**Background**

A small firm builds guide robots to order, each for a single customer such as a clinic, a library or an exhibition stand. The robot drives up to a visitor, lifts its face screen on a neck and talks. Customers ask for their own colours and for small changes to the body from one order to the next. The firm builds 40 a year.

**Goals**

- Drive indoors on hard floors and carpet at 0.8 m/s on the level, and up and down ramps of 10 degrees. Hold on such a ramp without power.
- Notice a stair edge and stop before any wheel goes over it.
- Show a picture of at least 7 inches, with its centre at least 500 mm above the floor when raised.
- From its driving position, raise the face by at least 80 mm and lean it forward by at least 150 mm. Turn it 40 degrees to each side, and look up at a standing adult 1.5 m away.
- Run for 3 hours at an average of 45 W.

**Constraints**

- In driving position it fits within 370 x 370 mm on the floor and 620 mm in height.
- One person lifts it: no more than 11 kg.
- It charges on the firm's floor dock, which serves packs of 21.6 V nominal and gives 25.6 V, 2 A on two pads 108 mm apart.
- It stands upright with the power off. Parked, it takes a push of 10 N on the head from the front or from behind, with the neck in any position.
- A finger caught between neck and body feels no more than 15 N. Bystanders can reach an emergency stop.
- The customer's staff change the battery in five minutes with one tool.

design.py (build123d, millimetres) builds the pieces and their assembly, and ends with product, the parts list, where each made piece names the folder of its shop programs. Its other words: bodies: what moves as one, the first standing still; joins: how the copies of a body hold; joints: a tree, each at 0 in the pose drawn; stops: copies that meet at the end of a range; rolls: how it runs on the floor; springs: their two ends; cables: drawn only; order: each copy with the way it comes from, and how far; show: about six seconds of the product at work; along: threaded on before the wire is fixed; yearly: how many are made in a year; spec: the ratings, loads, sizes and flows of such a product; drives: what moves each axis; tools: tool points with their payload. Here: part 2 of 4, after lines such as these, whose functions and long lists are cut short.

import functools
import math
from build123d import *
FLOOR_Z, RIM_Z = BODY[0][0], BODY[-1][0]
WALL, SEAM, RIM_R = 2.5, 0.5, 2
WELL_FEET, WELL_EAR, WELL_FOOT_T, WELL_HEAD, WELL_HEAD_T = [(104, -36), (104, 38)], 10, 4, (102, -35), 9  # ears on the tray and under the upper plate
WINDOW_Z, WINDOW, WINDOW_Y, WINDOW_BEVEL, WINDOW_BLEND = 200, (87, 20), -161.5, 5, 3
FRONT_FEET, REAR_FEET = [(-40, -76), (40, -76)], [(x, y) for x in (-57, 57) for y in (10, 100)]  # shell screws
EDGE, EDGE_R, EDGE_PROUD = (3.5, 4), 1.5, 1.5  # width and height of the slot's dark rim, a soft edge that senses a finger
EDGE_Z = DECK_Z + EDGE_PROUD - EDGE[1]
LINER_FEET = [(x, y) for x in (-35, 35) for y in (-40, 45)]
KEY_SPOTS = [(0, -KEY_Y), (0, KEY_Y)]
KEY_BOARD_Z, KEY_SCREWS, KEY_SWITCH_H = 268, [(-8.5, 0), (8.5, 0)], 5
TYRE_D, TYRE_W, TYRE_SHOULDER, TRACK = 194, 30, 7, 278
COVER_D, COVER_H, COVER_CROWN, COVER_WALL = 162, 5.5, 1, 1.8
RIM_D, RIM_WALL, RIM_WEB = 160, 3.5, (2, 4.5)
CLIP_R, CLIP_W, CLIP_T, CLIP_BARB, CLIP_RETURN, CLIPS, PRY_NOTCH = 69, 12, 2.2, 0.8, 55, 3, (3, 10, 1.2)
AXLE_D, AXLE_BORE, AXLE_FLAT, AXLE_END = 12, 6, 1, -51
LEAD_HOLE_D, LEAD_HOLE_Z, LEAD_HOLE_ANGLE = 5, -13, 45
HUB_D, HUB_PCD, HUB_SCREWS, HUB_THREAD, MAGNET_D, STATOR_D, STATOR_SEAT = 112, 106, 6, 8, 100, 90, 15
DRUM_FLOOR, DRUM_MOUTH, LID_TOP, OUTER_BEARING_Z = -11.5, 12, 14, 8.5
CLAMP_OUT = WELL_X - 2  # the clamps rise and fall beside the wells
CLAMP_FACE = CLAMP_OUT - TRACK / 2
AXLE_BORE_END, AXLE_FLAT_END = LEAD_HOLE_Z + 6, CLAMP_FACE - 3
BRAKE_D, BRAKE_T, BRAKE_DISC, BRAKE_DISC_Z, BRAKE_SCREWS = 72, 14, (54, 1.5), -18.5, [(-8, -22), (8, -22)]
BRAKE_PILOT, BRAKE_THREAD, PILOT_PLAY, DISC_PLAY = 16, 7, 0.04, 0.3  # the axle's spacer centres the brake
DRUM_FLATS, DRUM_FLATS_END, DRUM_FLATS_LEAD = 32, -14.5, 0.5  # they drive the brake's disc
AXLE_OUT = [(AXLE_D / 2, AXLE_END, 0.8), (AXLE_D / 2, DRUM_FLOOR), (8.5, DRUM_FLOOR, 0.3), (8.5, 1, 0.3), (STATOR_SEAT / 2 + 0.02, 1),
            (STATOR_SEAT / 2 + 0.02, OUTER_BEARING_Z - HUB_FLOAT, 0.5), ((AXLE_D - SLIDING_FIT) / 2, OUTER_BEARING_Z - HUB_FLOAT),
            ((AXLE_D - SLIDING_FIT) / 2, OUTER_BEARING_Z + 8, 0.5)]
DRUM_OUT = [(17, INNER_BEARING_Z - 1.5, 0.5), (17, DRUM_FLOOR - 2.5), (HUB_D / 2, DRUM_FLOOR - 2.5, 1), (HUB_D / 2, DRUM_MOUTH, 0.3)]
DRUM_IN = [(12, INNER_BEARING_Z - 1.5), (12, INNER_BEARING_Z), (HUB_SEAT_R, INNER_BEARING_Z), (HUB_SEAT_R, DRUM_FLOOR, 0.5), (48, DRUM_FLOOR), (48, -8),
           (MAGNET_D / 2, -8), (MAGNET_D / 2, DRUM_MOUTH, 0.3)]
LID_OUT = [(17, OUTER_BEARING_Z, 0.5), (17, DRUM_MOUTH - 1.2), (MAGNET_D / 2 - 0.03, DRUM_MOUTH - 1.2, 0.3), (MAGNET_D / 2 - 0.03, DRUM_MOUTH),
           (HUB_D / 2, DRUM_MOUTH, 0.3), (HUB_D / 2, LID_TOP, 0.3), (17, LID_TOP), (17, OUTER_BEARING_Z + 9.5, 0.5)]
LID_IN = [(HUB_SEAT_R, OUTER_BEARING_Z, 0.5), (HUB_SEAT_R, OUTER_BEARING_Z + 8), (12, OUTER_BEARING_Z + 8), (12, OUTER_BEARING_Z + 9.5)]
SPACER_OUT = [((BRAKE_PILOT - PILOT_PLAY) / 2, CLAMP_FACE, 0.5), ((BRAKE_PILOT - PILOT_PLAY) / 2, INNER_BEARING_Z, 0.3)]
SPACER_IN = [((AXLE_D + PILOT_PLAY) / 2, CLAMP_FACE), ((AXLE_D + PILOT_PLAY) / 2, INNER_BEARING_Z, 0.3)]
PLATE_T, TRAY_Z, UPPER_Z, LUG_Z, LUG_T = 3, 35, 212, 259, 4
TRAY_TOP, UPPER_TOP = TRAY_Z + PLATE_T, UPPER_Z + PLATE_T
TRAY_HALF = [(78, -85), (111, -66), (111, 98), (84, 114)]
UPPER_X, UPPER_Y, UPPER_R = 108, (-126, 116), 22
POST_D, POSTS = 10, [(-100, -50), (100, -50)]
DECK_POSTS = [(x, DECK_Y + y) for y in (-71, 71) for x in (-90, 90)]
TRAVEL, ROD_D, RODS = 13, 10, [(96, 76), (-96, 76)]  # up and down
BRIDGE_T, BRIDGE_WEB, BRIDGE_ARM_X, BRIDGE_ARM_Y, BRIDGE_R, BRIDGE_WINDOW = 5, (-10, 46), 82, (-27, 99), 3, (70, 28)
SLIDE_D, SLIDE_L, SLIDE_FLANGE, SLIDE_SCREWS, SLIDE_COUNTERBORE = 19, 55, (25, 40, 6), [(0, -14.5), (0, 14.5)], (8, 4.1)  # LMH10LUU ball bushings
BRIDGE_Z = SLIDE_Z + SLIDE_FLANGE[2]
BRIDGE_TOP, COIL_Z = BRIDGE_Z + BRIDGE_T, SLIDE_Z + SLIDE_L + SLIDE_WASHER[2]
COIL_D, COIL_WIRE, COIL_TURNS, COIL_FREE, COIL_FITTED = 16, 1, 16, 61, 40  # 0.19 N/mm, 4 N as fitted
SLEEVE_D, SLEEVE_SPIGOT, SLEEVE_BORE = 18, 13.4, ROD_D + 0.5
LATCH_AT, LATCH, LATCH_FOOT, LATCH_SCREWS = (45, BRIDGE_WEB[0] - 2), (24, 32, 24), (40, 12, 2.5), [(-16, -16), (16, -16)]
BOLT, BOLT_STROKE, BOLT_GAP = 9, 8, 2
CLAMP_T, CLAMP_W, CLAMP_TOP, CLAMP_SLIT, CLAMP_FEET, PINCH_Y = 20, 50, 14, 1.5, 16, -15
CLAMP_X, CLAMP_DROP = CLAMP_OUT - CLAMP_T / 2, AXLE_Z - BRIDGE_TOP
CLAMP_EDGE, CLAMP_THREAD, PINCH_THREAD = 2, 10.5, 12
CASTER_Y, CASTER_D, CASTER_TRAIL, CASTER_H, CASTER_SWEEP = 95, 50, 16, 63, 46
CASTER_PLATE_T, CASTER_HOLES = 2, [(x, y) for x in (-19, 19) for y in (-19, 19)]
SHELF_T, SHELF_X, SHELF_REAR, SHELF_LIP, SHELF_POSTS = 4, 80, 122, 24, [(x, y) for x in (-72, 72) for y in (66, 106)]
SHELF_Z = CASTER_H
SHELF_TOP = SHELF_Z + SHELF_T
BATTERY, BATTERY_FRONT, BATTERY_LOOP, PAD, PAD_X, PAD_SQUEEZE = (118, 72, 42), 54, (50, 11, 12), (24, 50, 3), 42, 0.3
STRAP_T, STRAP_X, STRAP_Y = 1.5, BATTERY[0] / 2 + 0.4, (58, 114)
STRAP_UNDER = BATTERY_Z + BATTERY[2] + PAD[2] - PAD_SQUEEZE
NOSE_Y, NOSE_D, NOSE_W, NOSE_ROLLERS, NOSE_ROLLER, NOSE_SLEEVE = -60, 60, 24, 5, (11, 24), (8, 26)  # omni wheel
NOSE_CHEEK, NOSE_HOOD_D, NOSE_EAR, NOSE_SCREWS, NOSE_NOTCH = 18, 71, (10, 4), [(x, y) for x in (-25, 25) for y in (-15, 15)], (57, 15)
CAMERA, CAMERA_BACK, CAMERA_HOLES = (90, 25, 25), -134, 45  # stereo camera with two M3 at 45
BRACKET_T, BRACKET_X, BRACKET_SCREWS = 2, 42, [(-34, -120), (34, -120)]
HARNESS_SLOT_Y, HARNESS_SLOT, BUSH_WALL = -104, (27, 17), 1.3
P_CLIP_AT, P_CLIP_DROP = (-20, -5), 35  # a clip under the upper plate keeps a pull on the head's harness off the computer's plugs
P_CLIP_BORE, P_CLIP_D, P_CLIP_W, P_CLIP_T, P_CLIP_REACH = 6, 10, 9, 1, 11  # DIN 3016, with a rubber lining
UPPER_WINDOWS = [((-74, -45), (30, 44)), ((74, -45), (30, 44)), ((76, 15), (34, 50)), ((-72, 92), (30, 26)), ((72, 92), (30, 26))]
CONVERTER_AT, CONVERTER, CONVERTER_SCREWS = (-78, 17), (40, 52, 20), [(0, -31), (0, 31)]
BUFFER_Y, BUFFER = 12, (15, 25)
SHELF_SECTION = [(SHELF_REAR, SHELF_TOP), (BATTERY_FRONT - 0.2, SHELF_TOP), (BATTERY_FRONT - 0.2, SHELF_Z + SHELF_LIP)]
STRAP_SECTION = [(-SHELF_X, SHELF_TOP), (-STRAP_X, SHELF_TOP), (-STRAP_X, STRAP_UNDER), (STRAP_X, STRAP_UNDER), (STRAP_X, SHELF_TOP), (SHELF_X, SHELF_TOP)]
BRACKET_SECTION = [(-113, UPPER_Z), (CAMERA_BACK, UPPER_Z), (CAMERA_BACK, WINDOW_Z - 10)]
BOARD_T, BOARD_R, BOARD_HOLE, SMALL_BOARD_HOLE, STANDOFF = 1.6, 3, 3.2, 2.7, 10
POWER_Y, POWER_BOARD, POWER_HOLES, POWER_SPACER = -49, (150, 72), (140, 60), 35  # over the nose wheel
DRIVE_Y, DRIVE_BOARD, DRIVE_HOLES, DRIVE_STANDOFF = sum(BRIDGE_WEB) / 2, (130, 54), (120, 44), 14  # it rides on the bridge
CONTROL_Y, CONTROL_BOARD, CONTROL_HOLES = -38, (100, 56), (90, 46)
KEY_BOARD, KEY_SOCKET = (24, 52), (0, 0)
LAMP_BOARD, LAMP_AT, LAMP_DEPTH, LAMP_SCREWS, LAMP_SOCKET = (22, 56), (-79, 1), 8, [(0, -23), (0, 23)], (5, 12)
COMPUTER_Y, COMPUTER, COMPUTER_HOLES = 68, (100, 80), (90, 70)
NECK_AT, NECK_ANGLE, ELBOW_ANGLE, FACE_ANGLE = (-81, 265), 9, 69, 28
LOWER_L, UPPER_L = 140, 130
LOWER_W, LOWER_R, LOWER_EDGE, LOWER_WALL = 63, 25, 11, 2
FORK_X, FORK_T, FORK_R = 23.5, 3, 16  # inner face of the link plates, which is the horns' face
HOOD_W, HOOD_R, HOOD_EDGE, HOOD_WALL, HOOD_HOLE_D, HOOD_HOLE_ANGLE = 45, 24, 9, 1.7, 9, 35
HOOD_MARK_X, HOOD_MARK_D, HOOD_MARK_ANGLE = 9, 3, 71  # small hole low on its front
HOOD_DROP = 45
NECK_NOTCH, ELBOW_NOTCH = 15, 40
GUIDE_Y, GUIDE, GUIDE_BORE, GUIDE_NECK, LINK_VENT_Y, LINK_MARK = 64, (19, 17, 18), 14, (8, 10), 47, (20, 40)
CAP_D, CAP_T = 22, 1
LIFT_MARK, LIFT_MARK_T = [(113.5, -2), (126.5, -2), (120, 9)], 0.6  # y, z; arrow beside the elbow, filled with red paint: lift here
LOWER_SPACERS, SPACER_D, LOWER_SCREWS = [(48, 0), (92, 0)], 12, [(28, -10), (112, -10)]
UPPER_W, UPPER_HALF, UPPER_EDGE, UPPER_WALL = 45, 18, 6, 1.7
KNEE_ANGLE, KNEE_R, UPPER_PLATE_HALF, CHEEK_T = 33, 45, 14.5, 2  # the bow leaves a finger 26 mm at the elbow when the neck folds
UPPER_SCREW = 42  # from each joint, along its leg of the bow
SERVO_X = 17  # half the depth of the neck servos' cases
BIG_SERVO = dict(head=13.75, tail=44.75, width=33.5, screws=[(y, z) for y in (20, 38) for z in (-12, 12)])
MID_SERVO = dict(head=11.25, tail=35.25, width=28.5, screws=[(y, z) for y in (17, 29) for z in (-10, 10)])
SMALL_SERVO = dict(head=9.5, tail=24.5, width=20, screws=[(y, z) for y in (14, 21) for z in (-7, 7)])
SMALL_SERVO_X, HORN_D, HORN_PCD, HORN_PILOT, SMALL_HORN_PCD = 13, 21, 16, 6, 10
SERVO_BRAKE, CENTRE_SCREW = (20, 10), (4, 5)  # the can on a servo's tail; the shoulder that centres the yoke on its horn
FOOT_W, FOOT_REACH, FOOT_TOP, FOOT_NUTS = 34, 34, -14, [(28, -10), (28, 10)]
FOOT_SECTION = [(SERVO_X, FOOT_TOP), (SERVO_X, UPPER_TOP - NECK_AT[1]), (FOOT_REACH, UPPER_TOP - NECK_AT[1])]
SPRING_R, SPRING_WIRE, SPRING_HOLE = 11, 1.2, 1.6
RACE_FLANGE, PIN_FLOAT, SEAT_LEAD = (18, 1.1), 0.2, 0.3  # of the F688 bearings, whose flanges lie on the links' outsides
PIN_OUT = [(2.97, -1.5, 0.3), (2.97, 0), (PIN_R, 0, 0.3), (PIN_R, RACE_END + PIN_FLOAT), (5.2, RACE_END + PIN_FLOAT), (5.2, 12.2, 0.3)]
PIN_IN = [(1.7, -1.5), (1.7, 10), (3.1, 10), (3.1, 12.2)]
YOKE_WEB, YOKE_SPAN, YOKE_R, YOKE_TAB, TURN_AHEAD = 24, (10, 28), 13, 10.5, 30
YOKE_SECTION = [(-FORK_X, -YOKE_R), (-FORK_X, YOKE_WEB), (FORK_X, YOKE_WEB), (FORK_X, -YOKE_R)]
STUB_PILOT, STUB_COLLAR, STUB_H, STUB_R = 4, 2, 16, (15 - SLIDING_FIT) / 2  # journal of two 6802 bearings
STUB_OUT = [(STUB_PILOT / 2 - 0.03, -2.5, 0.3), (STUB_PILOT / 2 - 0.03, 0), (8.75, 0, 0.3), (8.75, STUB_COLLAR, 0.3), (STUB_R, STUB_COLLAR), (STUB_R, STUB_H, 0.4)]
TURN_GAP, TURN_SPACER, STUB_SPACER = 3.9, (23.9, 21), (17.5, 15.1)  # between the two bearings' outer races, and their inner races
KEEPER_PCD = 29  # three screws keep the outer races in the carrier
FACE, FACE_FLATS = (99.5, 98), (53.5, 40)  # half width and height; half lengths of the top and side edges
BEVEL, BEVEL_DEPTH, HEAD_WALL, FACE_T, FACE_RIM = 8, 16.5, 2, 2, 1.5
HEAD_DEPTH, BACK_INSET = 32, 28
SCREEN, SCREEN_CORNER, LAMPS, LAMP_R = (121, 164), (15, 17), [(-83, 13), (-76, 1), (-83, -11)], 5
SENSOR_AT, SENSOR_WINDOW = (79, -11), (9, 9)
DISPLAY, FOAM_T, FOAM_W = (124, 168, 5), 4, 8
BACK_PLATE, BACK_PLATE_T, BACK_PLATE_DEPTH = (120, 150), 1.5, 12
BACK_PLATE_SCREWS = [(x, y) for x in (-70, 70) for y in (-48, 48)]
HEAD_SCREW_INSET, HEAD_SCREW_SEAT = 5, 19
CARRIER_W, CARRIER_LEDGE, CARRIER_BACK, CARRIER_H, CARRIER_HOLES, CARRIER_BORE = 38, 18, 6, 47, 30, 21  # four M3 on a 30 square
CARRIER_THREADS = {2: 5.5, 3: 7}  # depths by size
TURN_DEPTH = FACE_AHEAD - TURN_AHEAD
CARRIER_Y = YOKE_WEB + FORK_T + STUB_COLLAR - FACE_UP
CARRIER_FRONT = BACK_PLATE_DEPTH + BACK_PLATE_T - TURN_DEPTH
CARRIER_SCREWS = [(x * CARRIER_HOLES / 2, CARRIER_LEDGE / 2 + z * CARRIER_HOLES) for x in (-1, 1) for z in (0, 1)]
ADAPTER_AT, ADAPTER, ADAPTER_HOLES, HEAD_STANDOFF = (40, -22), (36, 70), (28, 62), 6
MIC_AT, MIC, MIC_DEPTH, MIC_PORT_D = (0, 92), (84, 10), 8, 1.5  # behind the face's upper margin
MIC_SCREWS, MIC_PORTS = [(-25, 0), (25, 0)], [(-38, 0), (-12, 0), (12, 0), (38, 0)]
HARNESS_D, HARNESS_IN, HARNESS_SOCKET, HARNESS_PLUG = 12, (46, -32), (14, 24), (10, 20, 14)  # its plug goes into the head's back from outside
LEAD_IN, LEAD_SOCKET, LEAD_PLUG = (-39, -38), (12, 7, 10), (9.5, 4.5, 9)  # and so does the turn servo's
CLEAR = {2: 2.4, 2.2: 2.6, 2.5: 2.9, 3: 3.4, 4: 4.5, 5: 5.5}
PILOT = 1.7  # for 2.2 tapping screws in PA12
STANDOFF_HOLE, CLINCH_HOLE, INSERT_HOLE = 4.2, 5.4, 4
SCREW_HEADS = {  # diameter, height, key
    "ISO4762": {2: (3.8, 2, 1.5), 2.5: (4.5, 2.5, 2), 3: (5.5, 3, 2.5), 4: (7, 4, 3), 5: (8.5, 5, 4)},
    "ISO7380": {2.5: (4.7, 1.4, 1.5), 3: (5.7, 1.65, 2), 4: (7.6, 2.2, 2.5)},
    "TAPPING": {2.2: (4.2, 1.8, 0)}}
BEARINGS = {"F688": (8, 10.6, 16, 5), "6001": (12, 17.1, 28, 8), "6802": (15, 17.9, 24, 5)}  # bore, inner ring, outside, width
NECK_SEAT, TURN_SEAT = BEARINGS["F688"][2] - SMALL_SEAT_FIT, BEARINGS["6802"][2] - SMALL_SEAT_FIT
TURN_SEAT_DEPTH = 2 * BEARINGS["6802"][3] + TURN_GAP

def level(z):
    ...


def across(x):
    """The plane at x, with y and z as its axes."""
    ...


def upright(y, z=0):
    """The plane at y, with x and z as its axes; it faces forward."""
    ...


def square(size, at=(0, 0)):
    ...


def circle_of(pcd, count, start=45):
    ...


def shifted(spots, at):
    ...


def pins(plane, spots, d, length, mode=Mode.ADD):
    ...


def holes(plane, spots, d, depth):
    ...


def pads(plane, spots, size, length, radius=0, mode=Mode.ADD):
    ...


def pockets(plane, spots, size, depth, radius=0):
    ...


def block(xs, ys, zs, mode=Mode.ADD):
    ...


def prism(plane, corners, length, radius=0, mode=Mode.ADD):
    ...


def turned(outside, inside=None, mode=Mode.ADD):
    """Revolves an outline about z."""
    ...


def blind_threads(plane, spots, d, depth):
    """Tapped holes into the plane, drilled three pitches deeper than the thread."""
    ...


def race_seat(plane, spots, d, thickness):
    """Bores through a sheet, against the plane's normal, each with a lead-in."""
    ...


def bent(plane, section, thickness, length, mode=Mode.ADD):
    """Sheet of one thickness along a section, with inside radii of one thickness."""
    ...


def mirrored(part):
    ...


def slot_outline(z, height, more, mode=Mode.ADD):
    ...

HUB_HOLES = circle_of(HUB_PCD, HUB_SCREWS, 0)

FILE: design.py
def make_wheel_cover():
    base, r, spigot, catch = TYRE_W / 2, COVER_D / 2, RIM_D / 2 - RIM_WALL - 0.3, RIM_WEB[0]
    tip, under_tip = CLIP_R + 0.1 + CLIP_BARB, catch - (0.1 + CLIP_BARB) / math.tan(math.radians(CLIP_RETURN))
    with BuildPart() as clip:  # 25 degrees on
        prism(upright(CLIP_W / 2), [(CLIP_R - CLIP_T, base + COVER_H - 1), (CLIP_R - CLIP_T, under_tip - 3.5), (CLIP_R - 0.5, under_tip - 3.5),
                                    (tip, under_tip - 0.5), (tip, under_tip), (CLIP_R, catch), (CLIP_R, base + COVER_H - 1)], CLIP_W)
    with BuildPart() as cover:
        for inset, edge, mode in ((0, 4, Mode.ADD), (COVER_WALL, 1, Mode.SUBTRACT)):
            top, reach = base + COVER_H - inset, spigot - COVER_WALL if inset else r
            with BuildSketch(Plane.XZ) as section:
                with BuildLine():
                    Polyline((0, top + COVER_CROWN), (0, base), (reach, base), (reach, top))
                    TangentArc((0, top + COVER_CROWN), (reach, top), tangent=(1, 0))
                make_face()
                fillet(section.vertices().sort_by_distance((reach, top, 0))[0], edge)
            revolve(axis=Axis.Z, mode=mode)
        turned([(spigot, base - 3, 0.6), (spigot, base)], [(spigot - COVER_WALL, base - 3), (spigot - COVER_WALL, base)])
        with PolarLocations(0, CLIPS):
            add(clip.part)
        pockets(level(base).rotated((0, 0, 360 / CLIPS)), [(r, 0)], PRY_NOTCH[:2], PRY_NOTCH[2])  # for a blade, beside one clip
    return cover.part


LEAD_HOLE = Plane((0, 0, LEAD_HOLE_Z), x_dir=(1, 0, 0), z_dir=(0, -math.sin(math.radians(LEAD_HOLE_ANGLE)), math.cos(math.radians(LEAD_HOLE_ANGLE))))


def make_axle():
    with BuildPart() as axle:
        turned(AXLE_OUT)
        turned([(AXLE_BORE / 2, AXLE_END), (AXLE_BORE / 2, AXLE_BORE_END), (0.01, AXLE_BORE_END + 0.3 * AXLE_BORE)], mode=Mode.SUBTRACT)
        holes(LEAD_HOLE, [(0, 0)], LEAD_HOLE_D, 20)
        block((-AXLE_D, AXLE_D), (AXLE_D / 2 - AXLE_FLAT, AXLE_D), (AXLE_END, AXLE_FLAT_END), Mode.SUBTRACT)
    return axle.part


def make_axle_spacer():
    with BuildPart() as spacer:
        turned(SPACER_OUT, SPACER_IN)
    return spacer.part


def make_hub_drum():
    flat, end = DRUM_FLATS / 2, DRUM_OUT[0][1]
    beside_flat = [(flat - DRUM_FLATS_LEAD, end), (flat, end + DRUM_FLATS_LEAD), (flat, DRUM_FLATS_END), (DRUM_FLATS, DRUM_FLATS_END), (DRUM_FLATS, end)]
    with BuildPart() as drum:
        turned(DRUM_OUT, DRUM_IN)
        blind_threads(level(DRUM_MOUTH), HUB_HOLES, 3, HUB_THREAD)
        for side in (-1, 1):
            prism(upright(DRUM_FLATS / 2), [(side * x, z) for x, z in beside_flat], DRUM_FLATS, mode=Mode.SUBTRACT)
    return drum.part


def make_hub_lid():
    with BuildPart() as lid:
        turned(LID_OUT, LID_IN)
        holes(level(LID_TOP), HUB_HOLES, CLEAR[3], -5)
    return lid.part


def make_axle_clamp():  # the axle's bore runs along x
    with BuildPart() as clamp:
        pads(across(-CLAMP_T / 2), [(0, (CLAMP_TOP - CLAMP_DROP) / 2)], (CLAMP_W, CLAMP_TOP + CLAMP_DROP), CLAMP_T, CLAMP_EDGE)
        holes(across(-CLAMP_T / 2), [(0, 0)], AXLE_D, CLAMP_T)  # 12 H7
        chamfer(clamp.edges().filter_by(GeomType.CIRCLE).filter_by(lambda e: abs(e.radius - AXLE_D / 2) < 0.01), 0.5)
        holes(across(-CLAMP_T / 2), BRAKE_SCREWS, CLEAR[3], CLAMP_T)
        block((-CLAMP_T, CLAMP_T), (-CLAMP_W, 0), (-CLAMP_SLIT / 2, CLAMP_SLIT / 2), Mode.SUBTRACT)
        holes(level(0), [(0, PINCH_Y)], CLEAR[5], CLAMP_TOP)
        blind_threads(level(-CLAMP_SLIT / 2), [(0, PINCH_Y)], 5, PINCH_THREAD)
        holes(level(0), [(0, 0)], 5, CLAMP_TOP)  # set screw on the axle's flat
        blind_threads(Plane((0, 0, -CLAMP_DROP), x_dir=(1, 0, 0), z_dir=(0, 0, -1)), [(0, -CLAMP_FEET), (0, CLAMP_FEET)], 5, CLAMP_THREAD)
    return clamp.part


# ================================================================ chassis
CLAMP_SCREWS = [(x, y) for x in (-CLAMP_X, CLAMP_X) for y in (-CLAMP_FEET, CLAMP_FEET)]
POWER_POSTS, BRIDGE_STANDOFFS = square(POWER_HOLES, (0, POWER_Y)), square(DRIVE_HOLES, (0, DRIVE_Y))
BRIDGE_THREADS, CASTER_SCREWS = [spot for rod in RODS for spot in shifted(SLIDE_SCREWS, rod)], shifted(CASTER_HOLES, (0, CASTER_Y))
WELL_SCREWS, WELL_TOP_SCREWS = ([(side * x, y) for side in (1, -1) for x, y in spots] for spots in (WELL_FEET, [WELL_HEAD]))
TRAY_THREADS = {3: FRONT_FEET + REAR_FEET + WELL_SCREWS + shifted(NOSE_SCREWS, (0, NOSE_Y)) + shifted(LATCH_SCREWS, LATCH_AT)}
UPPER_STANDOFFS = square(CONTROL_HOLES, (0, CONTROL_Y)) + square(COMPUTER_HOLES, (0, COMPUTER_Y))
UPPER_THREADS = {2.5: LINER_FEET, 3: BRACKET_SCREWS + shifted(CONVERTER_SCREWS, CONVERTER_AT)}
FOOT_SCREWS = [(side * x, NECK_AT[0] + y) for side in (-1, 1) for x, y in FOOT_NUTS]


def make_base_tray():
    with BuildPart() as tray:
        prism(Plane.XY, TRAY_HALF + [(-x, y) for x, y in TRAY_HALF[::-1]], PLATE_T, 8)
        pockets(Plane.XY, [(0, CASTER_Y + 30)], (2 * CASTER_SWEEP, 2 * CASTER_SWEEP + 60), PLATE_T, CASTER_SWEEP)
        pockets(Plane.XY, [(0, NOSE_Y)], (2 * NOSE_CHEEK + 1, NOSE_HOOD_D + 1), PLATE_T, 1)
        holes(Plane.XY, POSTS + RODS + SHELF_POSTS, CLEAR[4], PLATE_T)
        holes(Plane.XY, POWER_POSTS, CLEAR[3], PLATE_T)
        for d, spots in TRAY_THREADS.items():
            holes(Plane.XY, spots, d, PLATE_T)
    return tray.part


def make_upper_plate():
    with BuildPart() as plate:
        pads(Plane.XY, [(0, sum(UPPER_Y) / 2)], (2 * UPPER_X, UPPER_Y[1] - UPPER_Y[0]), PLATE_T, UPPER_R)
        for at, size in UPPER_WINDOWS:
            pockets(Plane.XY, [at], size, PLATE_T, 8)
        pockets(Plane.XY, [(0, HARNESS_SLOT_Y)], HARNESS_SLOT, PLATE_T, 4)
        holes(Plane.XY, [(0, NECK_AT[0])], SERVO_BRAKE[0] + 2, PLATE_T)
        holes(Plane.XY, POSTS + RODS + FOOT_SCREWS + [(0, BUFFER_Y), P_CLIP_AT], CLEAR[4], PLATE_T)
        holes(Plane.XY, WELL_TOP_SCREWS, CLEAR[2.2], PLATE_T)
        holes(Plane.XY, DECK_POSTS, CLEAR[3], PLATE_T)
        holes(Plane.XY, UPPER_STANDOFFS, STANDOFF_HOLE, PLATE_T)
        for d, spots in UPPER_THREADS.items():
            holes(Plane.XY, spots, d, PLATE_T)
    return plate.part


def make_harness_bush():  # keeps the neck's sliding wires off the upper plate's edge; z = 0 is the plate's underside
    w, h = HARNESS_SLOT[0] - 0.5, HARNESS_SLOT[1] - 0.5
    with BuildPart() as bush:
        pads(Plane.XY, [(0, 0)], (w, h), PLATE_T - 0.3, 4)
        pads(Plane.XY, [(0, 0)], (w + 10, h), -2, 4)
        pockets(level(-2), [(0, 0)], (w - 2 * BUSH_WALL, h - 2 * BUSH_WALL), PLATE_T + 2, 4 - BUSH_WALL)
        faces = bush.faces().sort_by(Axis.Z)
        fillet(faces[0].inner_wires()[0].edges() + faces[-1].inner_wires()[0].edges(), 0.5)
    return bush.part


FRAME_POST = dict(d=POST_D, length=UPPER_Z - TRAY_TOP, thread=4, depth=10)
GUIDE_ROD = dict(FRAME_POST, d=ROD_D)
DECK_POST = dict(d=8, length=LUG_Z - UPPER_TOP, thread=3, depth=9)
LINK_SPACER = dict(d=SPACER_D, length=2 * FORK_X, thread=3, depth=9)


def pillar(d, length, thread, depth):
    with BuildPart() as post:
        turned([(d / 2, 0, 0.5), (d / 2, length, 0.5)])
        blind_threads(level(length), [(0, 0)], thread, depth)
        blind_threads(-Plane.XY, [(0, 0)], thread, depth)
    return post.part


def make_frame_post():
    return pillar(**FRAME_POST)


def make_deck_post():
    return pillar(**DECK_POST)


def make_nose_wheel_housing():  # its ears bear up against the tray
    axle, inside = [(0, NOSE_D / 2)], NOSE_SLEEVE[1] / 2
    with BuildPart() as housing:
        pins(across(-NOSE_CHEEK), axle, NOSE_HOOD_D, 2 * NOSE_CHEEK)
        lip = [(-NOSE_HOOD_D / 2 - 1, TRAY_Z), (-NOSE_HOOD_D / 2 + TRAY_Z - FLOOR_Z, FLOOR_Z - 1), (NOSE_D, FLOOR_Z - 1)]  # raked at the front, clear of sills
        prism(across(-NOSE_CHEEK), [*lip, (NOSE_D, -NOSE_D), (-NOSE_D, -NOSE_D)], 2 * NOSE_CHEEK, mode=Mode.SUBTRACT)
        pads(level(TRAY_Z), [(0, y) for _, y in NOSE_SCREWS[:2]], (2 * NOSE_SCREWS[-1][0] + NOSE_EAR[0], NOSE_EAR[0]), -NOSE_EAR[1], NOSE_EAR[0])
        holes(across(-inside), axle, NOSE_HOOD_D - 2 * WALL, 2 * inside)
        holes(across(-NOSE_CHEEK), axle, CLEAR[5], 2 * NOSE_CHEEK)
        holes(level(TRAY_Z), NOSE_SCREWS, CLEAR[3], -NOSE_EAR[1])
    return housing.part


def make_wheel_bridge():
    (front, rear), (nose, tail) = BRIDGE_WEB, BRIDGE_ARM_Y
    half = [(BRIDGE_ARM_X, front), (BRIDGE_ARM_X, nose), (CLAMP_OUT, nose), (CLAMP_OUT, tail), (BRIDGE_ARM_X, tail), (BRIDGE_ARM_X, rear)]
    with BuildPart() as bridge:
        prism(Plane.XY, half + [(-x, y) for x, y in half[::-1]], BRIDGE_T, BRIDGE_R)
        pockets(Plane.XY, [(0, DRIVE_Y)], BRIDGE_WINDOW, BRIDGE_T, 8)
        holes(Plane.XY, CLAMP_SCREWS, CLEAR[5], BRIDGE_T)
        holes(Plane.XY, BRIDGE_STANDOFFS, STANDOFF_HOLE, BRIDGE_T)
        holes(Plane.XY, BRIDGE_THREADS, 4, BRIDGE_T)
        race_seat(Plane.XY.rotated((0, 180, 0)), RODS, SLIDE_D, BRIDGE_T)  # 19 H7, for the ball bushings
    return bridge.part


def make_guide_spring():
    return make_ring(COIL_D, COIL_D - 2 * COIL_WIRE, 0, COIL_FITTED)


def make_guide_sleeve():  # seats the spring, and its spigot ends the bridge's rise; z = 0 is the spring's lower end
    top = UPPER_Z - COIL_Z
    with BuildPart() as sleeve:
        turned([(SLEEVE_SPIGOT / 2, TRAVEL, 0.3), (SLEEVE_SPIGOT / 2, COIL_FITTED), (SLEEVE_D / 2, COIL_FITTED), (SLEEVE_D / 2, top, 0.5)],
               [(SLEEVE_BORE / 2, TRAVEL, 0.3), (SLEEVE_BORE / 2, top)])
    return sleeve.part

def make_battery_shelf():  # the caster is screwed to its underside
    with BuildPart() as shelf:
        bent(across(-SHELF_X), SHELF_SECTION, SHELF_T, 2 * SHELF_X)
        fillet(shelf.edges().filter_by(Axis.Z).group_by(Axis.Y)[-1], 10)
        fillet(shelf.edges().filter_by(Axis.Y).group_by(Axis.Z)[-1], 3)
        holes(level(SHELF_Z), SHELF_POSTS, CLEAR[4], SHELF_T)
        holes(level(SHELF_Z), CASTER_SCREWS, 4, SHELF_T)
    return shelf.part


def make_battery_strap():
    with BuildPart() as strap:
        bent(upright(STRAP_Y[1]), STRAP_SECTION, STRAP_T, STRAP_Y[1] - STRAP_Y[0])
        fillet(strap.edges().filter_by(Axis.Z).filter_by(lambda e: abs(e.center().X) > SHELF_X - 0.1), 3)
        holes(level(SHELF_TOP), SHELF_POSTS, CLEAR[4], STRAP_T)
        pockets(level(STRAP_UNDER), [(0, sum(STRAP_Y) / 2)], (48, 30), STRAP_T, 6)
    return strap.part


def make_battery_pad():
    with BuildPart() as pad:
        pads(Plane.XY, [(0, 0)], PAD[:2], PAD[2], 3)
    return pad.part


def make_camera_bracket():
    with BuildPart() as bracket:
        bent(across(-BRACKET_X), BRACKET_SECTION, BRACKET_T, 2 * BRACKET_X)
        fillet(bracket.edges().filter_by(Axis.Z).group_by(Axis.Y)[-1] + bracket.edges().filter_by(Axis.Y).group_by(Axis.Z)[0], 2)
        holes(level(UPPER_Z), BRACKET_SCREWS, CLEAR[3], -BRACKET_T)
        holes(upright(CAMERA_BACK, WINDOW_Z), [(-CAMERA_HOLES / 2, 0), (CAMERA_HOLES / 2, 0)], CLEAR[3], -BRACKET_T)
    return bracket.part


def board(size, screws, d):
    with BuildPart() as bare:
        pads(Plane.XY, [(0, 0)], size, BOARD_T, BOARD_R)
        holes(Plane.XY, screws, d, BOARD_T)
    return bare.part


def make_power_board():  # fuse, shunt, charge switch, two relays with soft start, 12 V and 5 V converters with their cut-off
    return board(POWER_BOARD, square(POWER_HOLES), BOARD_HOLE)


def make_drive_board():  # two three-phase bridges, the brakes' supply and switch, and their controller
    return board(DRIVE_BOARD, square(DRIVE_HOLES), BOARD_HOLE)


def make_control_board():  # controller, inertial sensor, watchdog and latch, fused servo bus, amplifier, light drivers
    return board(CONTROL_BOARD, square(CONTROL_HOLES), BOARD_HOLE)


def make_key_board():
    with BuildPart() as keys:
        add(board(KEY_BOARD, KEY_SCREWS, SMALL_BOARD_HOLE))
        pins(level(BOARD_T), KEY_SPOTS, 3.5, KEY_SWITCH_H)  # the two switches' buttons
    return keys.part


def make_lamp_board():
    return board(LAMP_BOARD, LAMP_SCREWS, SMALL_BOARD_HOLE)


# ================================================================ neck
HORN_SCREWS = circle_of(HORN_PCD, 4)
STUB_SCREWS = circle_of(SMALL_HORN_PCD, 4)
FOOT_HOLES = [(z, -y) for y, z in BIG_SERVO["screws"]]  # the base servo hangs tail down
HOOD_SCREWS = FOOT_HOLES[:2]  # its upper screws hold the hood too


def rounded_slab(sketch, width, edge):
    """A side outline, drawn on the middle plane, made so wide, with its edges rounded."""
    with BuildPart() as slab:
        extrude(sketch, amount=width / 2, both=True)
        sides = slab.faces().sort_by(Axis.X)
        fillet(sides[0].edges() + sides[-1].edges(), edge)
    return slab.part


def hood_body(more):
    with BuildSketch(Plane.YZ) as outline:
        with Locations((0, -HOOD_DROP)):
            SlotCenterToCenter(2 * HOOD_DROP, 2 * (HOOD_R + more), rotation=90)
    return rounded_slab(outline.sketch, HOOD_W + 2 * more, HOOD_EDGE + more)


def make_base_hood():
    cheek = SERVO_X + CHEEK_T
    with BuildPart() as hood:
        add(hood_body(0))
        add(hood_body(-HOOD_WALL), mode=Mode.SUBTRACT)
        block((0.1, 40), (-40, 40), (-HOOD_DROP, 40), Mode.INTERSECT)
        holes(across(0), [(0, 0)], 2 * SPRING_R + 3, 30)
        pins(across(cheek), HOOD_SCREWS, 8, HOOD_W / 2 - cheek - 1)
        holes(across(cheek), HOOD_SCREWS, CLEAR[2.5], 5)
        holes(across(cheek + 1.5), HOOD_SCREWS, 5.2, 5)
        for side in (-1, 1):  # the servo lead leaves for the elbow by the rear one
            holes(Plane.XY.rotated((side * HOOD_HOLE_ANGLE, 0, 0)), [(0, 0)], HOOD_HOLE_D, 30)
        holes(Plane.XY.rotated((HOOD_MARK_ANGLE, 0, 0)), [(HOOD_MARK_X, 0)], HOOD_MARK_D, 30)
    return hood.part


def make_neck_foot():
    with BuildPart() as foot:
        bent(upright(FOOT_W / 2), FOOT_SECTION, CHEEK_T, FOOT_W)
        fillet(foot.edges().filter_by(Axis.Z).group_by(Axis.X)[-1] + foot.edges().filter_by(Axis.X).group_by(Axis.Z)[-1], 2)
        holes(across(SERVO_X), FOOT_HOLES, CLEAR[2.5], CHEEK_T)
        holes(level(FOOT_SECTION[1][1]), FOOT_NUTS, CLINCH_HOLE, CHEEK_T)
    return foot.part


LOWER_JOINTS = [(0, 0), (LOWER_L, 0)]


def lower_plate():
    pads(Plane.XY, [(LOWER_L / 2, 0)], (LOWER_L + 2 * FORK_R, 2 * FORK_R), FORK_T, FORK_R)
    pockets(Plane.XY, [(LOWER_L / 2, 0)], (28, 16), FORK_T, 8)
    holes(Plane.XY, LOWER_SPACERS, CLEAR[3], FORK_T)
    holes(Plane.XY, LOWER_SCREWS, 2.5, FORK_T)


def make_horn_plate():
    with BuildPart() as plate:
        lower_plate()
        holes(Plane.XY, LOWER_JOINTS, HORN_PILOT, FORK_T)
        holes(Plane.XY, [spot for at in LOWER_JOINTS for spot in shifted(HORN_SCREWS, at)], CLEAR[2.5], FORK_T)
    return plate.part


def make_bearing_plate():
    with BuildPart() as plate:
        lower_plate()
        race_seat(-Plane.XY, LOWER_JOINTS, NECK_SEAT, FORK_T)  # seats of F688 bearings
        holes(Plane.XY, [(SPRING_R, 0)], SPRING_HOLE, FORK_T)  # takes the spring's leg
    return plate.part


def make_link_spacer():
    return pillar(**LINK_SPACER)


def lower_body(more):
    with BuildSketch(Plane.YZ) as outline:
        with Locations((LOWER_L / 2, 0)):
            SlotCenterToCenter(LOWER_L, 2 * (LOWER_R + more))
    return rounded_slab(outline.sketch, LOWER_W + 2 * more, LOWER_EDGE + more)


def lower_cover(marked):
    plate, side = FORK_X + FORK_T, LOWER_W / 2
    with BuildPart() as cover:
        add(lower_body(0))
        add(lower_body(-LOWER_WALL), mode=Mode.SUBTRACT)
        block((0.1, 40), (-40, LOWER_L + 40), (-40, 40), Mode.INTERSECT)
        add(hood_body(FORK_X - HOOD_W / 2), mode=Mode.SUBTRACT)
        pockets(level(-40), [(0, NECK_NOTCH - 40)], (2 * FORK_X, 80), 80, HOOD_EDGE + 2)
        pockets(level(-40), [(0, LOWER_L - ELBOW_NOTCH + 40)], (2 * FORK_X, 80), 80, UPPER_EDGE)
        pins(across(plate), LOWER_SCREWS, 9, side - plate - 1)
        holes(across(plate), LOWER_SCREWS, CLEAR[2.5], 6)
        holes(across(plate + 3), LOWER_SCREWS, 5.2, 6)
        holes(across(side - CAP_T), LOWER_JOINTS, CAP_D + 0.4, CAP_T)
        prism(across(side - LIFT_MARK_T), LIFT_MARK, LIFT_MARK_T, mode=Mode.SUBTRACT)
        pockets(level(0), [(0, GUIDE_Y)], (GUIDE_NECK[0] + 0.4, GUIDE_NECK[1] + 0.4), 30)
        pockets(level(0), [(0, LINK_VENT_Y)], (11, 4), 30, 2)
        if marked:
            holes(level(0), [LINK_MARK], 3.5, 30)
    return cover.part


def make_left_link_cover():
    return lower_cover(True)


def make_right_link_cover():
    return mirrored(lower_cover(False))


def make_joint_cap():
    with BuildPart() as cap:
        pins(Plane.XY, [(0, 0)], CAP_D, CAP_T)
    return cap.part


def make_harness_guide():  # z = 0 is the link's back
    with BuildPart() as guide:
        block((-GUIDE[0] / 2, GUIDE[0] / 2), (-GUIDE[1] / 2, GUIDE[1] / 2), (0, GUIDE[2]))
        fillet(guide.edges().filter_by(Axis.Y).group_by(Axis.Z)[-1], 4)
        pockets(upright(GUIDE[1]), [(0, GUIDE[2] / 2)], (GUIDE_BORE + 1.5, GUIDE_BORE + 0.5), 2 * GUIDE[1], 3)
        pads(Plane.XY, [(0, 0)], GUIDE_NECK, -LOWER_WALL - 0.2)  # foot, caught between the covers
        pads(level(-LOWER_WALL - 0.2), [(0, 0)], (GUIDE_NECK[0] + 8, GUIDE_NECK[1] + 6), -2, 2)
    return guide.part


def on_legs(spots):
    """Spots along and across one leg of the bowed upper link, on both its legs."""
    c, s = math.cos(math.radians(KNEE_ANGLE)), math.sin(math.radians(KNEE_ANGLE))
    first = [(a * c + b * s, b * c - a * s) for a, b in spots]
    return first + [(UPPER_L - y, z) for y, z in first]


UPPER_JOINTS, UPPER_SCREWS, UPPER_SERVO_SCREWS = on_legs([(0, 0)]), on_legs([(UPPER_SCREW, 0)]), on_legs(MID_SERVO["screws"])


def bow(plane, half):
    with BuildSketch(plane) as outline:
        with BuildLine(mode=Mode.PRIVATE) as middle:
            FilletPolyline((0, 0), (UPPER_L / 2, -UPPER_L / 2 * math.tan(math.radians(KNEE_ANGLE))), (UPPER_L, 0), radius=KNEE_R)
        SlotArc(middle.wire(), 2 * half)
    return outline.sketch


def make_upper_link_plate():
    with BuildPart() as plate:
        extrude(bow(Plane.XY, UPPER_PLATE_HALF), amount=CHEEK_T, dir=(0, 0, 1))
        holes(Plane.XY, UPPER_JOINTS, HORN_D + 1.5, CHEEK_T)
        holes(Plane.XY, UPPER_SERVO_SCREWS, CLEAR[2.5], CHEEK_T)
        holes(Plane.XY, UPPER_SCREWS, 2, CHEEK_T)
    return plate.part


def make_upper_link_cover():
    plate = SERVO_X + CHEEK_T
    with BuildPart() as cover:
        add(rounded_slab(bow(Plane.YZ, UPPER_HALF), UPPER_W, UPPER_EDGE))
        add(rounded_slab(bow(Plane.YZ, UPPER_HALF - UPPER_WALL), UPPER_W - 2 * UPPER_WALL, UPPER_EDGE - UPPER_WALL), mode=Mode.SUBTRACT)
        block((0.1, 40), (-40, UPPER_L + 40), (-80, 40), Mode.INTERSECT)
        holes(across(0), UPPER_JOINTS, HORN_D + 1.5, 30)
        pins(across(plate), UPPER_SCREWS, 8, UPPER_W / 2 - plate - 1)
        holes(across(plate), UPPER_SCREWS, CLEAR[2], 5)
        holes(across(plate + 1.5), UPPER_SCREWS, 4.4, 5)
        for y, angle in ((0, 90 - KNEE_ANGLE), (UPPER_L, KNEE_ANGLE - 90)):  # the servo lead passes through both noses
            holes(Plane(Pos(0, y, 0) * Rot(angle, 0, 0)), [(0, 0)], 8, 30)
    return cover.part


def make_pivot_pin():  # slides in last, and its head keeps the bearing in; z runs out from the servo's back
    with BuildPart() as pin:
        turned(PIN_OUT, PIN_IN)
    return pin.part


def make_head_yoke():  # x is the tilt axis, y runs up the face, z forward
    shoulder = YOKE_WEB - FORK_T
    with BuildSketch(across(-30)) as leg:
        touch = []
        for z, way in zip(YOKE_SPAN, (-1, 1)):
            angle = math.atan2(z, shoulder - 3) + way * math.acos(YOKE_R / math.hypot(z, shoulder - 3))
            touch.append((YOKE_R * math.cos(angle), YOKE_R * math.sin(angle)))
        Polygon(touch[0], (shoulder - 3, YOKE_SPAN[0]), (YOKE_WEB + FORK_T, YOKE_SPAN[0]), (YOKE_WEB + FORK_T, YOKE_SPAN[1]), (shoulder - 3, YOKE_SPAN[1]), touch[1], align=None)
        Circle(YOKE_R)
    web = Plane((0, YOKE_WEB, 0), x_dir=(-1, 0, 0), z_dir=(0, 1, 0))
    with BuildPart() as yoke:
        bent(level(-YOKE_R - 1), YOKE_SECTION, FORK_T, 50)
        extrude(leg.sketch, amount=60, dir=(1, 0, 0), mode=Mode.INTERSECT)
        pins(web, [(0, TURN_AHEAD)], 2 * YOKE_TAB, FORK_T)
        holes(web, [(0, TURN_AHEAD)], STUB_PILOT, FORK_T)
        holes(web, shifted(STUB_SCREWS, (0, TURN_AHEAD)), CLEAR[2], FORK_T)
        holes(across(FORK_X), HORN_SCREWS, CLEAR[2.5], FORK_T)
        holes(across(FORK_X), [(0, 0)], CENTRE_SCREW[0], FORK_T)
        race_seat(-across(-FORK_X - FORK_T), [(0, 0)], NECK_SEAT, FORK_T)  # seat of an F688 bearing
    return yoke.part


def make_turn_stub():
    with BuildPart() as stub:
        turned(STUB_OUT)
        holes(Plane.XY, STUB_SCREWS, CLEAR[2], STUB_H)
    return stub.part


def make_turn_spacer():
    return make_ring(*TURN_SPACER, 0, TURN_GAP)


def make_stub_spacer():
    return make_ring(*STUB_SPACER, 0, TURN_GAP)


# ================================================================ head
def octagon(more):
    """The face's corners, with every edge moved out by more."""
    slant = math.atan2(FACE[1] - FACE_FLATS[1], FACE[0] - FACE_FLATS[0])
    side, top = (FACE[0] + more, FACE_FLATS[1] + more * math.tan(math.pi / 4 - slant / 2)), (FACE_FLATS[0] + more * math.tan(slant / 2), FACE[1] + more)
    half = [side, top, (-top[0], top[1]), (-side[0], side[1])]
    return half + [(-x, -y) for x, y in half]


def octagon_loft(rows, mode=Mode.ADD):
    """Through rows of depth and growth."""
    add(Solid.make_loft([Wire.make_polygon([(x, y, -depth) for x, y in octagon(more)]) for depth, more in rows], ruled=True), mode=mode)


HEAD_SCREWS = octagon(-HEAD_SCREW_INSET)
CARRIER_SERVO_SCREWS = [(z, -y) for y, z in SMALL_SERVO["screws"]]  # the servo's tail points at the face
KEEPERS = circle_of(KEEPER_PCD, 3, 90)
HEAD_STANDOFFS = square(ADAPTER_HOLES, ADAPTER_AT)


def make_face_plate():
    with BuildPart() as plate:
        prism(Plane.XY, octagon(-FACE_RIM - 0.3), FACE_T)
        holes(Plane.XY, shifted(MIC_PORTS, MIC_AT), MIC_PORT_D, FACE_T)
    return plate.part


def make_head_frame():
    mask, side = FACE_T + HEAD_WALL, 1.1 * HEAD_WALL
    (w, h), (cx, cy) = (SCREEN[0] / 2, SCREEN[1] / 2), SCREEN_CORNER
    half = [(w, h - cy), (w - cx, h), (cx - w, h), (-w, h - cy)]
    with BuildPart() as frame:
        octagon_loft([(0, 0), (BEVEL_DEPTH, BEVEL)])
        octagon_loft([(mask, BEVEL * mask / BEVEL_DEPTH - side), (BEVEL_DEPTH, BEVEL - side)], Mode.SUBTRACT)
        prism(Plane.XY, octagon(-FACE_RIM), -FACE_T, mode=Mode.SUBTRACT)
        pads(level(-mask), [(0, 0)], (DISPLAY[0] + 4, 80), -3)  # ribs round the display
        pads(level(-mask), [(0, 0)], (70, DISPLAY[1] + 4), -3)
        pockets(level(-mask), [(0, 0)], (DISPLAY[0] + 0.6, DISPLAY[1] + 0.6), -3)
        prism(Plane.XY, half + [(-x, -y) for x, y in half], -mask, 3, Mode.SUBTRACT)
        with BuildSketch():
            with Locations(*LAMPS):
                RegularPolygon(LAMP_R, 6, rotation=30)
        extrude(amount=-mask, mode=Mode.SUBTRACT)
        pockets(Plane.XY, [SENSOR_AT], SENSOR_WINDOW, -mask, 1)
        holes(Plane.XY, shifted(MIC_PORTS, MIC_AT), MIC_PORT_D + 0.5, -mask)
        pins(level(-mask), BACK_PLATE_SCREWS, 9, mask - BACK_PLATE_DEPTH)  # bosses
        holes(level(-BACK_PLATE_DEPTH), BACK_PLATE_SCREWS, INSERT_HOLE, 6.5)
        pins(level(-mask), HEAD_SCREWS, 6, mask - BEVEL_DEPTH)
        holes(level(-BEVEL_DEPTH), HEAD_SCREWS, PILOT, 9)
        for spots, depth in ((shifted(LAMP_SCREWS, LAMP_AT), LAMP_DEPTH), (shifted(MIC_SCREWS, MIC_AT), MIC_DEPTH)):
            pins(level(-mask), spots, 6, mask - depth)
            holes(level(-depth), spots, PILOT, depth - FACE_T)
    return frame.part


def hump(more, top, mode):
    """The tower on the head's back that holds the turn servo."""
    plane = Plane((0, CARRIER_Y - 0.5, 0), x_dir=(1, 0, 0), z_dir=(0, 1, 0))  # its second axis runs back from the face
    r = CARRIER_W / 2 + more
    with BuildPart() as tower:
        pads(plane, [(0, TURN_DEPTH - 20)], (2 * r, 2 * r + 40), top, r)
        fillet(tower.faces().sort_by(Axis.Y)[-1].edges(), more + 2)
        block((-r, r), (-50, 50), (0 if mode == Mode.SUBTRACT else 1 - HEAD_DEPTH, -100), Mode.INTERSECT)
    add(tower.part, mode=mode)


def make_head_back():
    slope = (BEVEL + BACK_INSET) / (HEAD_DEPTH - BEVEL_DEPTH - 2)
    outside = [(BEVEL_DEPTH, BEVEL), (BEVEL_DEPTH + 2, BEVEL), (HEAD_DEPTH, -BACK_INSET)]
    with BuildPart() as bosses:
        pins(level(-BEVEL_DEPTH), HEAD_SCREWS, 8, -8)
        octagon_loft([(BEVEL_DEPTH, BEVEL - 1), (BEVEL_DEPTH + 1.5, BEVEL - 1), (HEAD_DEPTH - 0.5, -BACK_INSET - 1)], Mode.INTERSECT)
    with BuildPart() as back:
        octagon_loft(outside)
        octagon_loft([(BEVEL_DEPTH, BEVEL - HEAD_WALL), (BEVEL_DEPTH + 0.6, BEVEL - HEAD_WALL),
                      (HEAD_DEPTH - HEAD_WALL, BEVEL - HEAD_WALL - slope * (HEAD_DEPTH - HEAD_WALL - BEVEL_DEPTH - 0.6))], Mode.SUBTRACT)
        hump(0.5 + HEAD_WALL, CARRIER_H + 3 + HEAD_WALL, Mode.ADD)
        hump(0.5, CARRIER_H + 3, Mode.SUBTRACT)
        add(bosses.part)
        pockets(level(-HEAD_DEPTH), [(0, CARRIER_Y - 2)], (CARRIER_W + 1, 6), HEAD_WALL)  # passes the stub and the keeper screws
        holes(level(-BEVEL_DEPTH), HEAD_SCREWS, CLEAR[2.2], -10)
        holes(level(-HEAD_SCREW_SEAT), HEAD_SCREWS, 4.8, -10)
        pockets(level(-HEAD_DEPTH), [HARNESS_IN], (HARNESS_SOCKET[0] + 1, HARNESS_SOCKET[1] + 1), HEAD_WALL, 2.5)
        pockets(level(-HEAD_DEPTH), [LEAD_IN], (LEAD_SOCKET[0] + 0.2, LEAD_SOCKET[1] + 0.2), HEAD_WALL)
        pockets(level(-HEAD_DEPTH), [(-46, y) for y in range(-16, 25, 8)], (26, 2.5), HEAD_WALL, 2)  # vents
    return back.part


def make_head_plate():
    with BuildPart() as plate:
        pads(Plane.XY, [(0, 0)], BACK_PLATE, BACK_PLATE_T, 14)
        pads(Plane.XY, [(0, y) for _, y in BACK_PLATE_SCREWS[:2]], (2 * BACK_PLATE_SCREWS[-1][0] + 12, 12), BACK_PLATE_T, 6)
        pockets(Plane.XY, [(-39, 0)], (24, 84), BACK_PLATE_T, 6)
        pockets(Plane.XY, [(0, -44)], (36, 30), BACK_PLATE_T, 6)  # for the display's flat cable
        holes(Plane.XY, BACK_PLATE_SCREWS + shifted(CARRIER_SCREWS, (0, CARRIER_Y)), CLEAR[3], BACK_PLATE_T)
        holes(Plane.XY, HEAD_STANDOFFS, STANDOFF_HOLE, BACK_PLATE_T)
    return plate.part


def make_display_foam():
    size = (BACK_PLATE[0] - 2, BACK_PLATE[1] - 2)
    with BuildPart() as foam:
        pads(Plane.XY, [(0, 0)], size, FOAM_T, 13)
        pockets(Plane.XY, [(0, 0)], (size[0] - 2 * FOAM_W, size[1] - 2 * FOAM_W), FOAM_T, 5)
    return foam.part


def make_head_carrier():  # z is the turn axis, y runs back from the face
    half, seat, depth = CARRIER_W / 2, TURN_SEAT, TURN_SEAT_DEPTH
    with BuildPart() as carrier:
        block((-half, half), (CARRIER_FRONT, 0), (0, CARRIER_LEDGE))
        pins(Plane.XY, [(0, 0)], CARRIER_W, CARRIER_LEDGE)
        block((-half, half), (CARRIER_FRONT, CARRIER_FRONT + CARRIER_BACK), (0, CARRIER_H))
        turned([(seat / 2 + 0.4, 0), (seat / 2, 0.4), (seat / 2, depth), (CARRIER_BORE / 2, depth), (CARRIER_BORE / 2, CARRIER_LEDGE)], mode=Mode.SUBTRACT)  # seat of two 6802 bearings
        blind_threads(Plane.XY.rotated((0, 180, 0)), KEEPERS, 3, CARRIER_THREADS[3])
        blind_threads(level(CARRIER_LEDGE), CARRIER_SERVO_SCREWS, 2, CARRIER_THREADS[2])
        blind_threads(upright(CARRIER_FRONT), CARRIER_SCREWS[::2], 3, CARRIER_THREADS[3])
        holes(upright(CARRIER_FRONT), CARRIER_SCREWS[1::2], 3, -CARRIER_BACK)
    return carrier.part


# ================================================================ bought parts
@functools.cache
def make_screw(spec):
    standard, size = spec.split()
    d, length = map(float, size.lstrip("M").split("x"))
    with BuildPart() as screw:
        if standard == "ISO4026":
            turned([(d / 2, -length, 0.6), (d / 2, 0)])
            top, key = 0, d / 2
        else:
            head, top, key = SCREW_HEADS[standard][d]
            tip = [(0.2, -length), (d / 2, 0.8 * d - length)] if standard == "TAPPING" else [(d / 2, -length, 0.12 * d)]
            crown = [(head / 2, top, 0.1 * top)] if standard == "ISO4762" else [(head / 2, 0.3 * top), (0.42 * head, 0.7 * top), (0.26 * head, top)]
            turned([*tip, (d / 2, 0), (head / 2, 0), *crown])
        with BuildSketch(level(top)):
            if key:
                RegularPolygon(key / 2, 6, major_radius=False)
            else:
                Rectangle(2, 0.5)
                Rectangle(0.5, 2)
        extrude(amount=-0.55 * (top or d), mode=Mode.SUBTRACT)
    return screw.part


def make_ring(outside, bore, low, high):
    with BuildPart() as ring:
        turned([(outside / 2, low), (outside / 2, high)], [(bore / 2, low), (bore / 2, high)])
    return ring.part


def make_inner_race(size):
    bore, shoulder, _, width = BEARINGS[size]
    return make_ring(shoulder, bore, 0, width)


def make_outer_race(size):
    _, shoulder, outside, width = BEARINGS[size]
    under_flange = width - RACE_FLANGE[1]
    end = [(outside / 2, under_flange), (RACE_FLANGE[0] / 2, under_flange), (RACE_FLANGE[0] / 2, width)] if size.startswith("F") else [(outside / 2, width, 0.3)]
    with BuildPart() as race:
        turned([(outside / 2, 0, 0.3), *end], [(shoulder / 2 + 0.05, 0), (shoulder / 2 + 0.05, width)])
    return race.part


def make_keeper_screw():
    with BuildPart() as screw:
        turned([(1.5, -6, 0.3), (1.5, 0), (3.45, 0), (3.45, 0.6), (2.6, 0.6), (2.1, 1.3), (1.4, 1.65)])
        with BuildSketch(level(1.65)):
            RegularPolygon(1, 6, major_radius=False)
        extrude(amount=-1, mode=Mode.SUBTRACT)
    return screw.part


def make_centre_screw():
    r, length = CENTRE_SCREW[0] / 2 - 0.01, CENTRE_SCREW[1]
    with BuildPart() as screw:
        turned([(1.5, -length - 4.5, 0.3), (1.5, -length), (r, -length, 0.2), (r, 0), (3.5, 0), (3.5, 3, 0.3)])
        with BuildSketch(level(3)):
            RegularPolygon(1, 6, major_radius=False)
        extrude(amount=-2, mode=Mode.SUBTRACT)
    return screw.part


def make_guide_rod():
    return pillar(**GUIDE_ROD)


def make_ball_bushing():  # z = 0 is the flange's end
    width, round_d, thick = SLIDE_FLANGE
    with BuildPart() as bushing:
        pins(Plane.XY, [(0, 0)], round_d, thick)
        pads(Plane.XY, [(0, 0)], (width, round_d + 2), thick, mode=Mode.INTERSECT)
        turned([((SLIDE_D - PILOT_PLAY) / 2, thick), ((SLIDE_D - PILOT_PLAY) / 2, SLIDE_L, 0.5)])
        holes(Plane.XY, [(0, 0)], ROD_D + PILOT_PLAY, SLIDE_L)
        holes(Plane.XY, SLIDE_SCREWS, CLEAR[4], thick)
        holes(Plane.XY, SLIDE_SCREWS, *SLIDE_COUNTERBORE)
    return bushing.part


BOLT_Z, BOLT_COLLAR_Y, BOLT_COLLAR_T = BRIDGE_Z - BOLT_GAP - BOLT / 2 - TRAY_TOP, -12, 2


def make_parking_latch():  # y = 0 is the face that the bolt comes out of, z = 0 the tray
    with BuildPart() as latch:
        pads(Plane.XY, [(0, -LATCH[1] / 2)], LATCH[:2], LATCH[2], 1.5)
        pads(Plane.XY, [(0, LATCH_SCREWS[0][1])], LATCH_FOOT[:2], LATCH_FOOT[2], 2)
        holes(Plane.XY, LATCH_SCREWS, CLEAR[3], LATCH_FOOT[2])
        pockets(upright(0, BOLT_Z), [(0, 0)], (BOLT + 0.1, BOLT + 0.1), -BOLT_COLLAR_Y)
        pockets(upright(BOLT_COLLAR_Y, BOLT_Z), [(0, 0)], (BOLT + 2.1, BOLT + 2.1), BOLT_COLLAR_T + BOLT_STROKE)
    return latch.part


def make_parking_bolt():  # a bridge that rises from below pushes it back by its bevel
    low, high = BOLT_Z - BOLT / 2, BOLT_Z + BOLT / 2
    with BuildPart() as bolt:
        prism(across(-BOLT / 2), [(BOLT_COLLAR_Y, low), (0.5, low), (BOLT_STROKE, high - 1.5), (BOLT_STROKE, high), (BOLT_COLLAR_Y, high)], BOLT)
        pads(upright(BOLT_COLLAR_Y, BOLT_Z), [(0, 0)], (BOLT + 2, BOLT + 2), BOLT_COLLAR_T)
    return bolt.part


def make_sensing_edge():
    with BuildPart() as edge:
        slot_outline(EDGE_Z, EDGE[1], EDGE[0])
        slot_outline(EDGE_Z, EDGE[1], 0, Mode.SUBTRACT)
        fillet(edge.faces().sort_by(Axis.Z)[-1].edges(), EDGE_R)
    return edge.part


def make_clinch_nut():
    with BuildPart() as nut:
        turned([(CLINCH_HOLE / 2, -0.9), (CLINCH_HOLE / 2, 0), (3.95, 0), (3.95, 2)], [(2, -0.9), (2, 2)])
    return nut.part


SHELF_SPACER = dict(flats=7, thread=4, length=SHELF_Z - TRAY_TOP, depth=10)
BOARD_SPACER = dict(flats=5.5, thread=3, length=POWER_SPACER, depth=9)
P_CLIP_SPACER = dict(SHELF_SPACER, length=P_CLIP_DROP)


def make_hexagon_spacer(flats, thread, length, depth):
    with BuildPart() as spacer:
        with BuildSketch():
            RegularPolygon(flats / 2, 6, major_radius=False)
        extrude(amount=length)
        holes(Plane.XY, [(0, 0)], thread, depth)
        holes(level(length), [(0, 0)], thread, -depth)
    return spacer.part


def make_harness_clip():  # its origin is its screw hole, on the face that bears; band and lining are one solid
    loop = upright(P_CLIP_W / 2, -P_CLIP_D / 2)
    with BuildPart() as clip:
        pins(loop, [(P_CLIP_REACH, 0)], P_CLIP_D, P_CLIP_W)
        block((-P_CLIP_W / 2, P_CLIP_REACH), (-P_CLIP_W / 2, P_CLIP_W / 2), (-P_CLIP_T, 0))
        holes(loop, [(P_CLIP_REACH, 0)], P_CLIP_BORE, P_CLIP_W)
        holes(Plane.XY, [(0, 0)], CLEAR[4], -P_CLIP_T)
    return clip.part


def make_lock_nut():
    with BuildPart() as nut:
        with BuildSketch():
            RegularPolygon(4, 6, major_radius=False)
        extrude(amount=4.7)
        turned([(3.75, 4.7), (3.75, 6.2, 0.55)])
        holes(Plane.XY, [(0, 0)], 5, 6.2)
    return nut.part


STATOR_WEB = (3, 7)


def make_hub_stator():
    with BuildPart() as stator:
        turned([(11, 1), (11, STATOR_WEB[0]), (24, STATOR_WEB[0]), (24, 7.5)], [(STATOR_SEAT / 2, 1), (STATOR_SEAT / 2, 7.5)])
        turned([(STATOR_D / 2, -7), (STATOR_D / 2, 7)], [(23.5, -7), (23.5, 7)])
        with BuildSketch(level(-9.5)):  # coils
            with PolarLocations(35, 18):
                RectangleRounded(15, 8, 2)
        extrude(amount=19)
    return stator.part

def make_encoder_head():
    with BuildPart() as head:
        block((-7, 7), (15, 22), (DRUM_FLOOR + 2.5, STATOR_WEB[0]))
    return head.part


def make_wheel_brake():  # z = 0 is the clamp's face; magnet body, springs and armature are one piece
    spigot, boss, disc = BRAKE_PILOT / 2, DRUM_OUT[0][0] + 1, BRAKE_DISC[0] / 2 + 0.3
    step, low, high = DRUM_OUT[0][1] - 1 - CLAMP_FACE, BRAKE_DISC_Z - 0.1 - CLAMP_FACE, BRAKE_DISC_Z + BRAKE_DISC[1] + 0.1 - CLAMP_FACE
    with BuildPart() as brake:
        turned([(BRAKE_D / 2, 0), (BRAKE_D / 2, BRAKE_T, 0.5)],
               [(spigot, 0), (spigot, step, 0.5), (boss, step), (boss, low), (disc, low), (disc, high), (boss, high), (boss, BRAKE_T, 0.5)])
        holes(Plane.XY, BRAKE_SCREWS, 3, BRAKE_THREAD)
    return brake.part


def make_brake_disc():
    with BuildPart() as disc:
        with BuildSketch(level(BRAKE_DISC_Z)):
            Circle(BRAKE_DISC[0] / 2)
            with BuildSketch(mode=Mode.SUBTRACT):
                Circle(DRUM_OUT[0][0] + DISC_PLAY / 2)
                Rectangle(DRUM_FLATS + DISC_PLAY, BRAKE_DISC[0], mode=Mode.INTERSECT)
        extrude(amount=BRAKE_DISC[1])
        chamfer(disc.faces().sort_by(Axis.Z)[-1].inner_wires()[0].edges(), 0.3)
    return disc.part


def make_servo_case(head, tail, width, screws, half=SERVO_X):
    with BuildPart() as case:
        with BuildSketch(Plane.YZ) as outline:
            with Locations(((tail - head) / 2, 0)):
                Rectangle(head + tail, width)
            fillet(outline.vertices().group_by(Axis.X)[0], 0.3 * width)
            fillet(outline.vertices().group_by(Axis.X)[-1], 1.5)
        extrude(amount=half, both=True)
        holes(across(half), [(0, 0)], 6.1, -4)
        if half == SERVO_X:
            for side in (-1, 1):
                holes(across(side * half), screws, 2.5, -side * 5.5)
            holes(across(-half), [(0, 0)], 6, 2)  # seat and thread of the pivot pin
            holes(across(-half), [(0, 0)], 3, 7)
            pins(upright(tail), [(0, 0)], SERVO_BRAKE[0], -SERVO_BRAKE[1])
            if width == BIG_SERVO["width"]:
                holes(across(-half), [(0, SPRING_R)], SPRING_HOLE, 5)
        else:
            holes(across(-half), screws, 2.2, 2 * half)
    return case.part


def make_servo_horn(pilot):
    with BuildPart() as horn:
        pins(across(SERVO_X - 3.9), [(0, 0)], 6, 5)
        pins(across(SERVO_X + 0.2), [(0, 0)], HORN_D, FORK_X - SERVO_X - 0.2)
        if pilot:
            pins(across(FORK_X), [(0, 0)], HORN_PILOT - 0.05, 2)
        else:  # seat and thread of the centre screw
            holes(across(FORK_X), [(0, 0)], CENTRE_SCREW[0], FORK_T - CENTRE_SCREW[1])
            holes(across(FORK_X), [(0, 0)], 3, -8)
        holes(across(SERVO_X), HORN_SCREWS, 2.5, FORK_X - SERVO_X)
    return horn.part
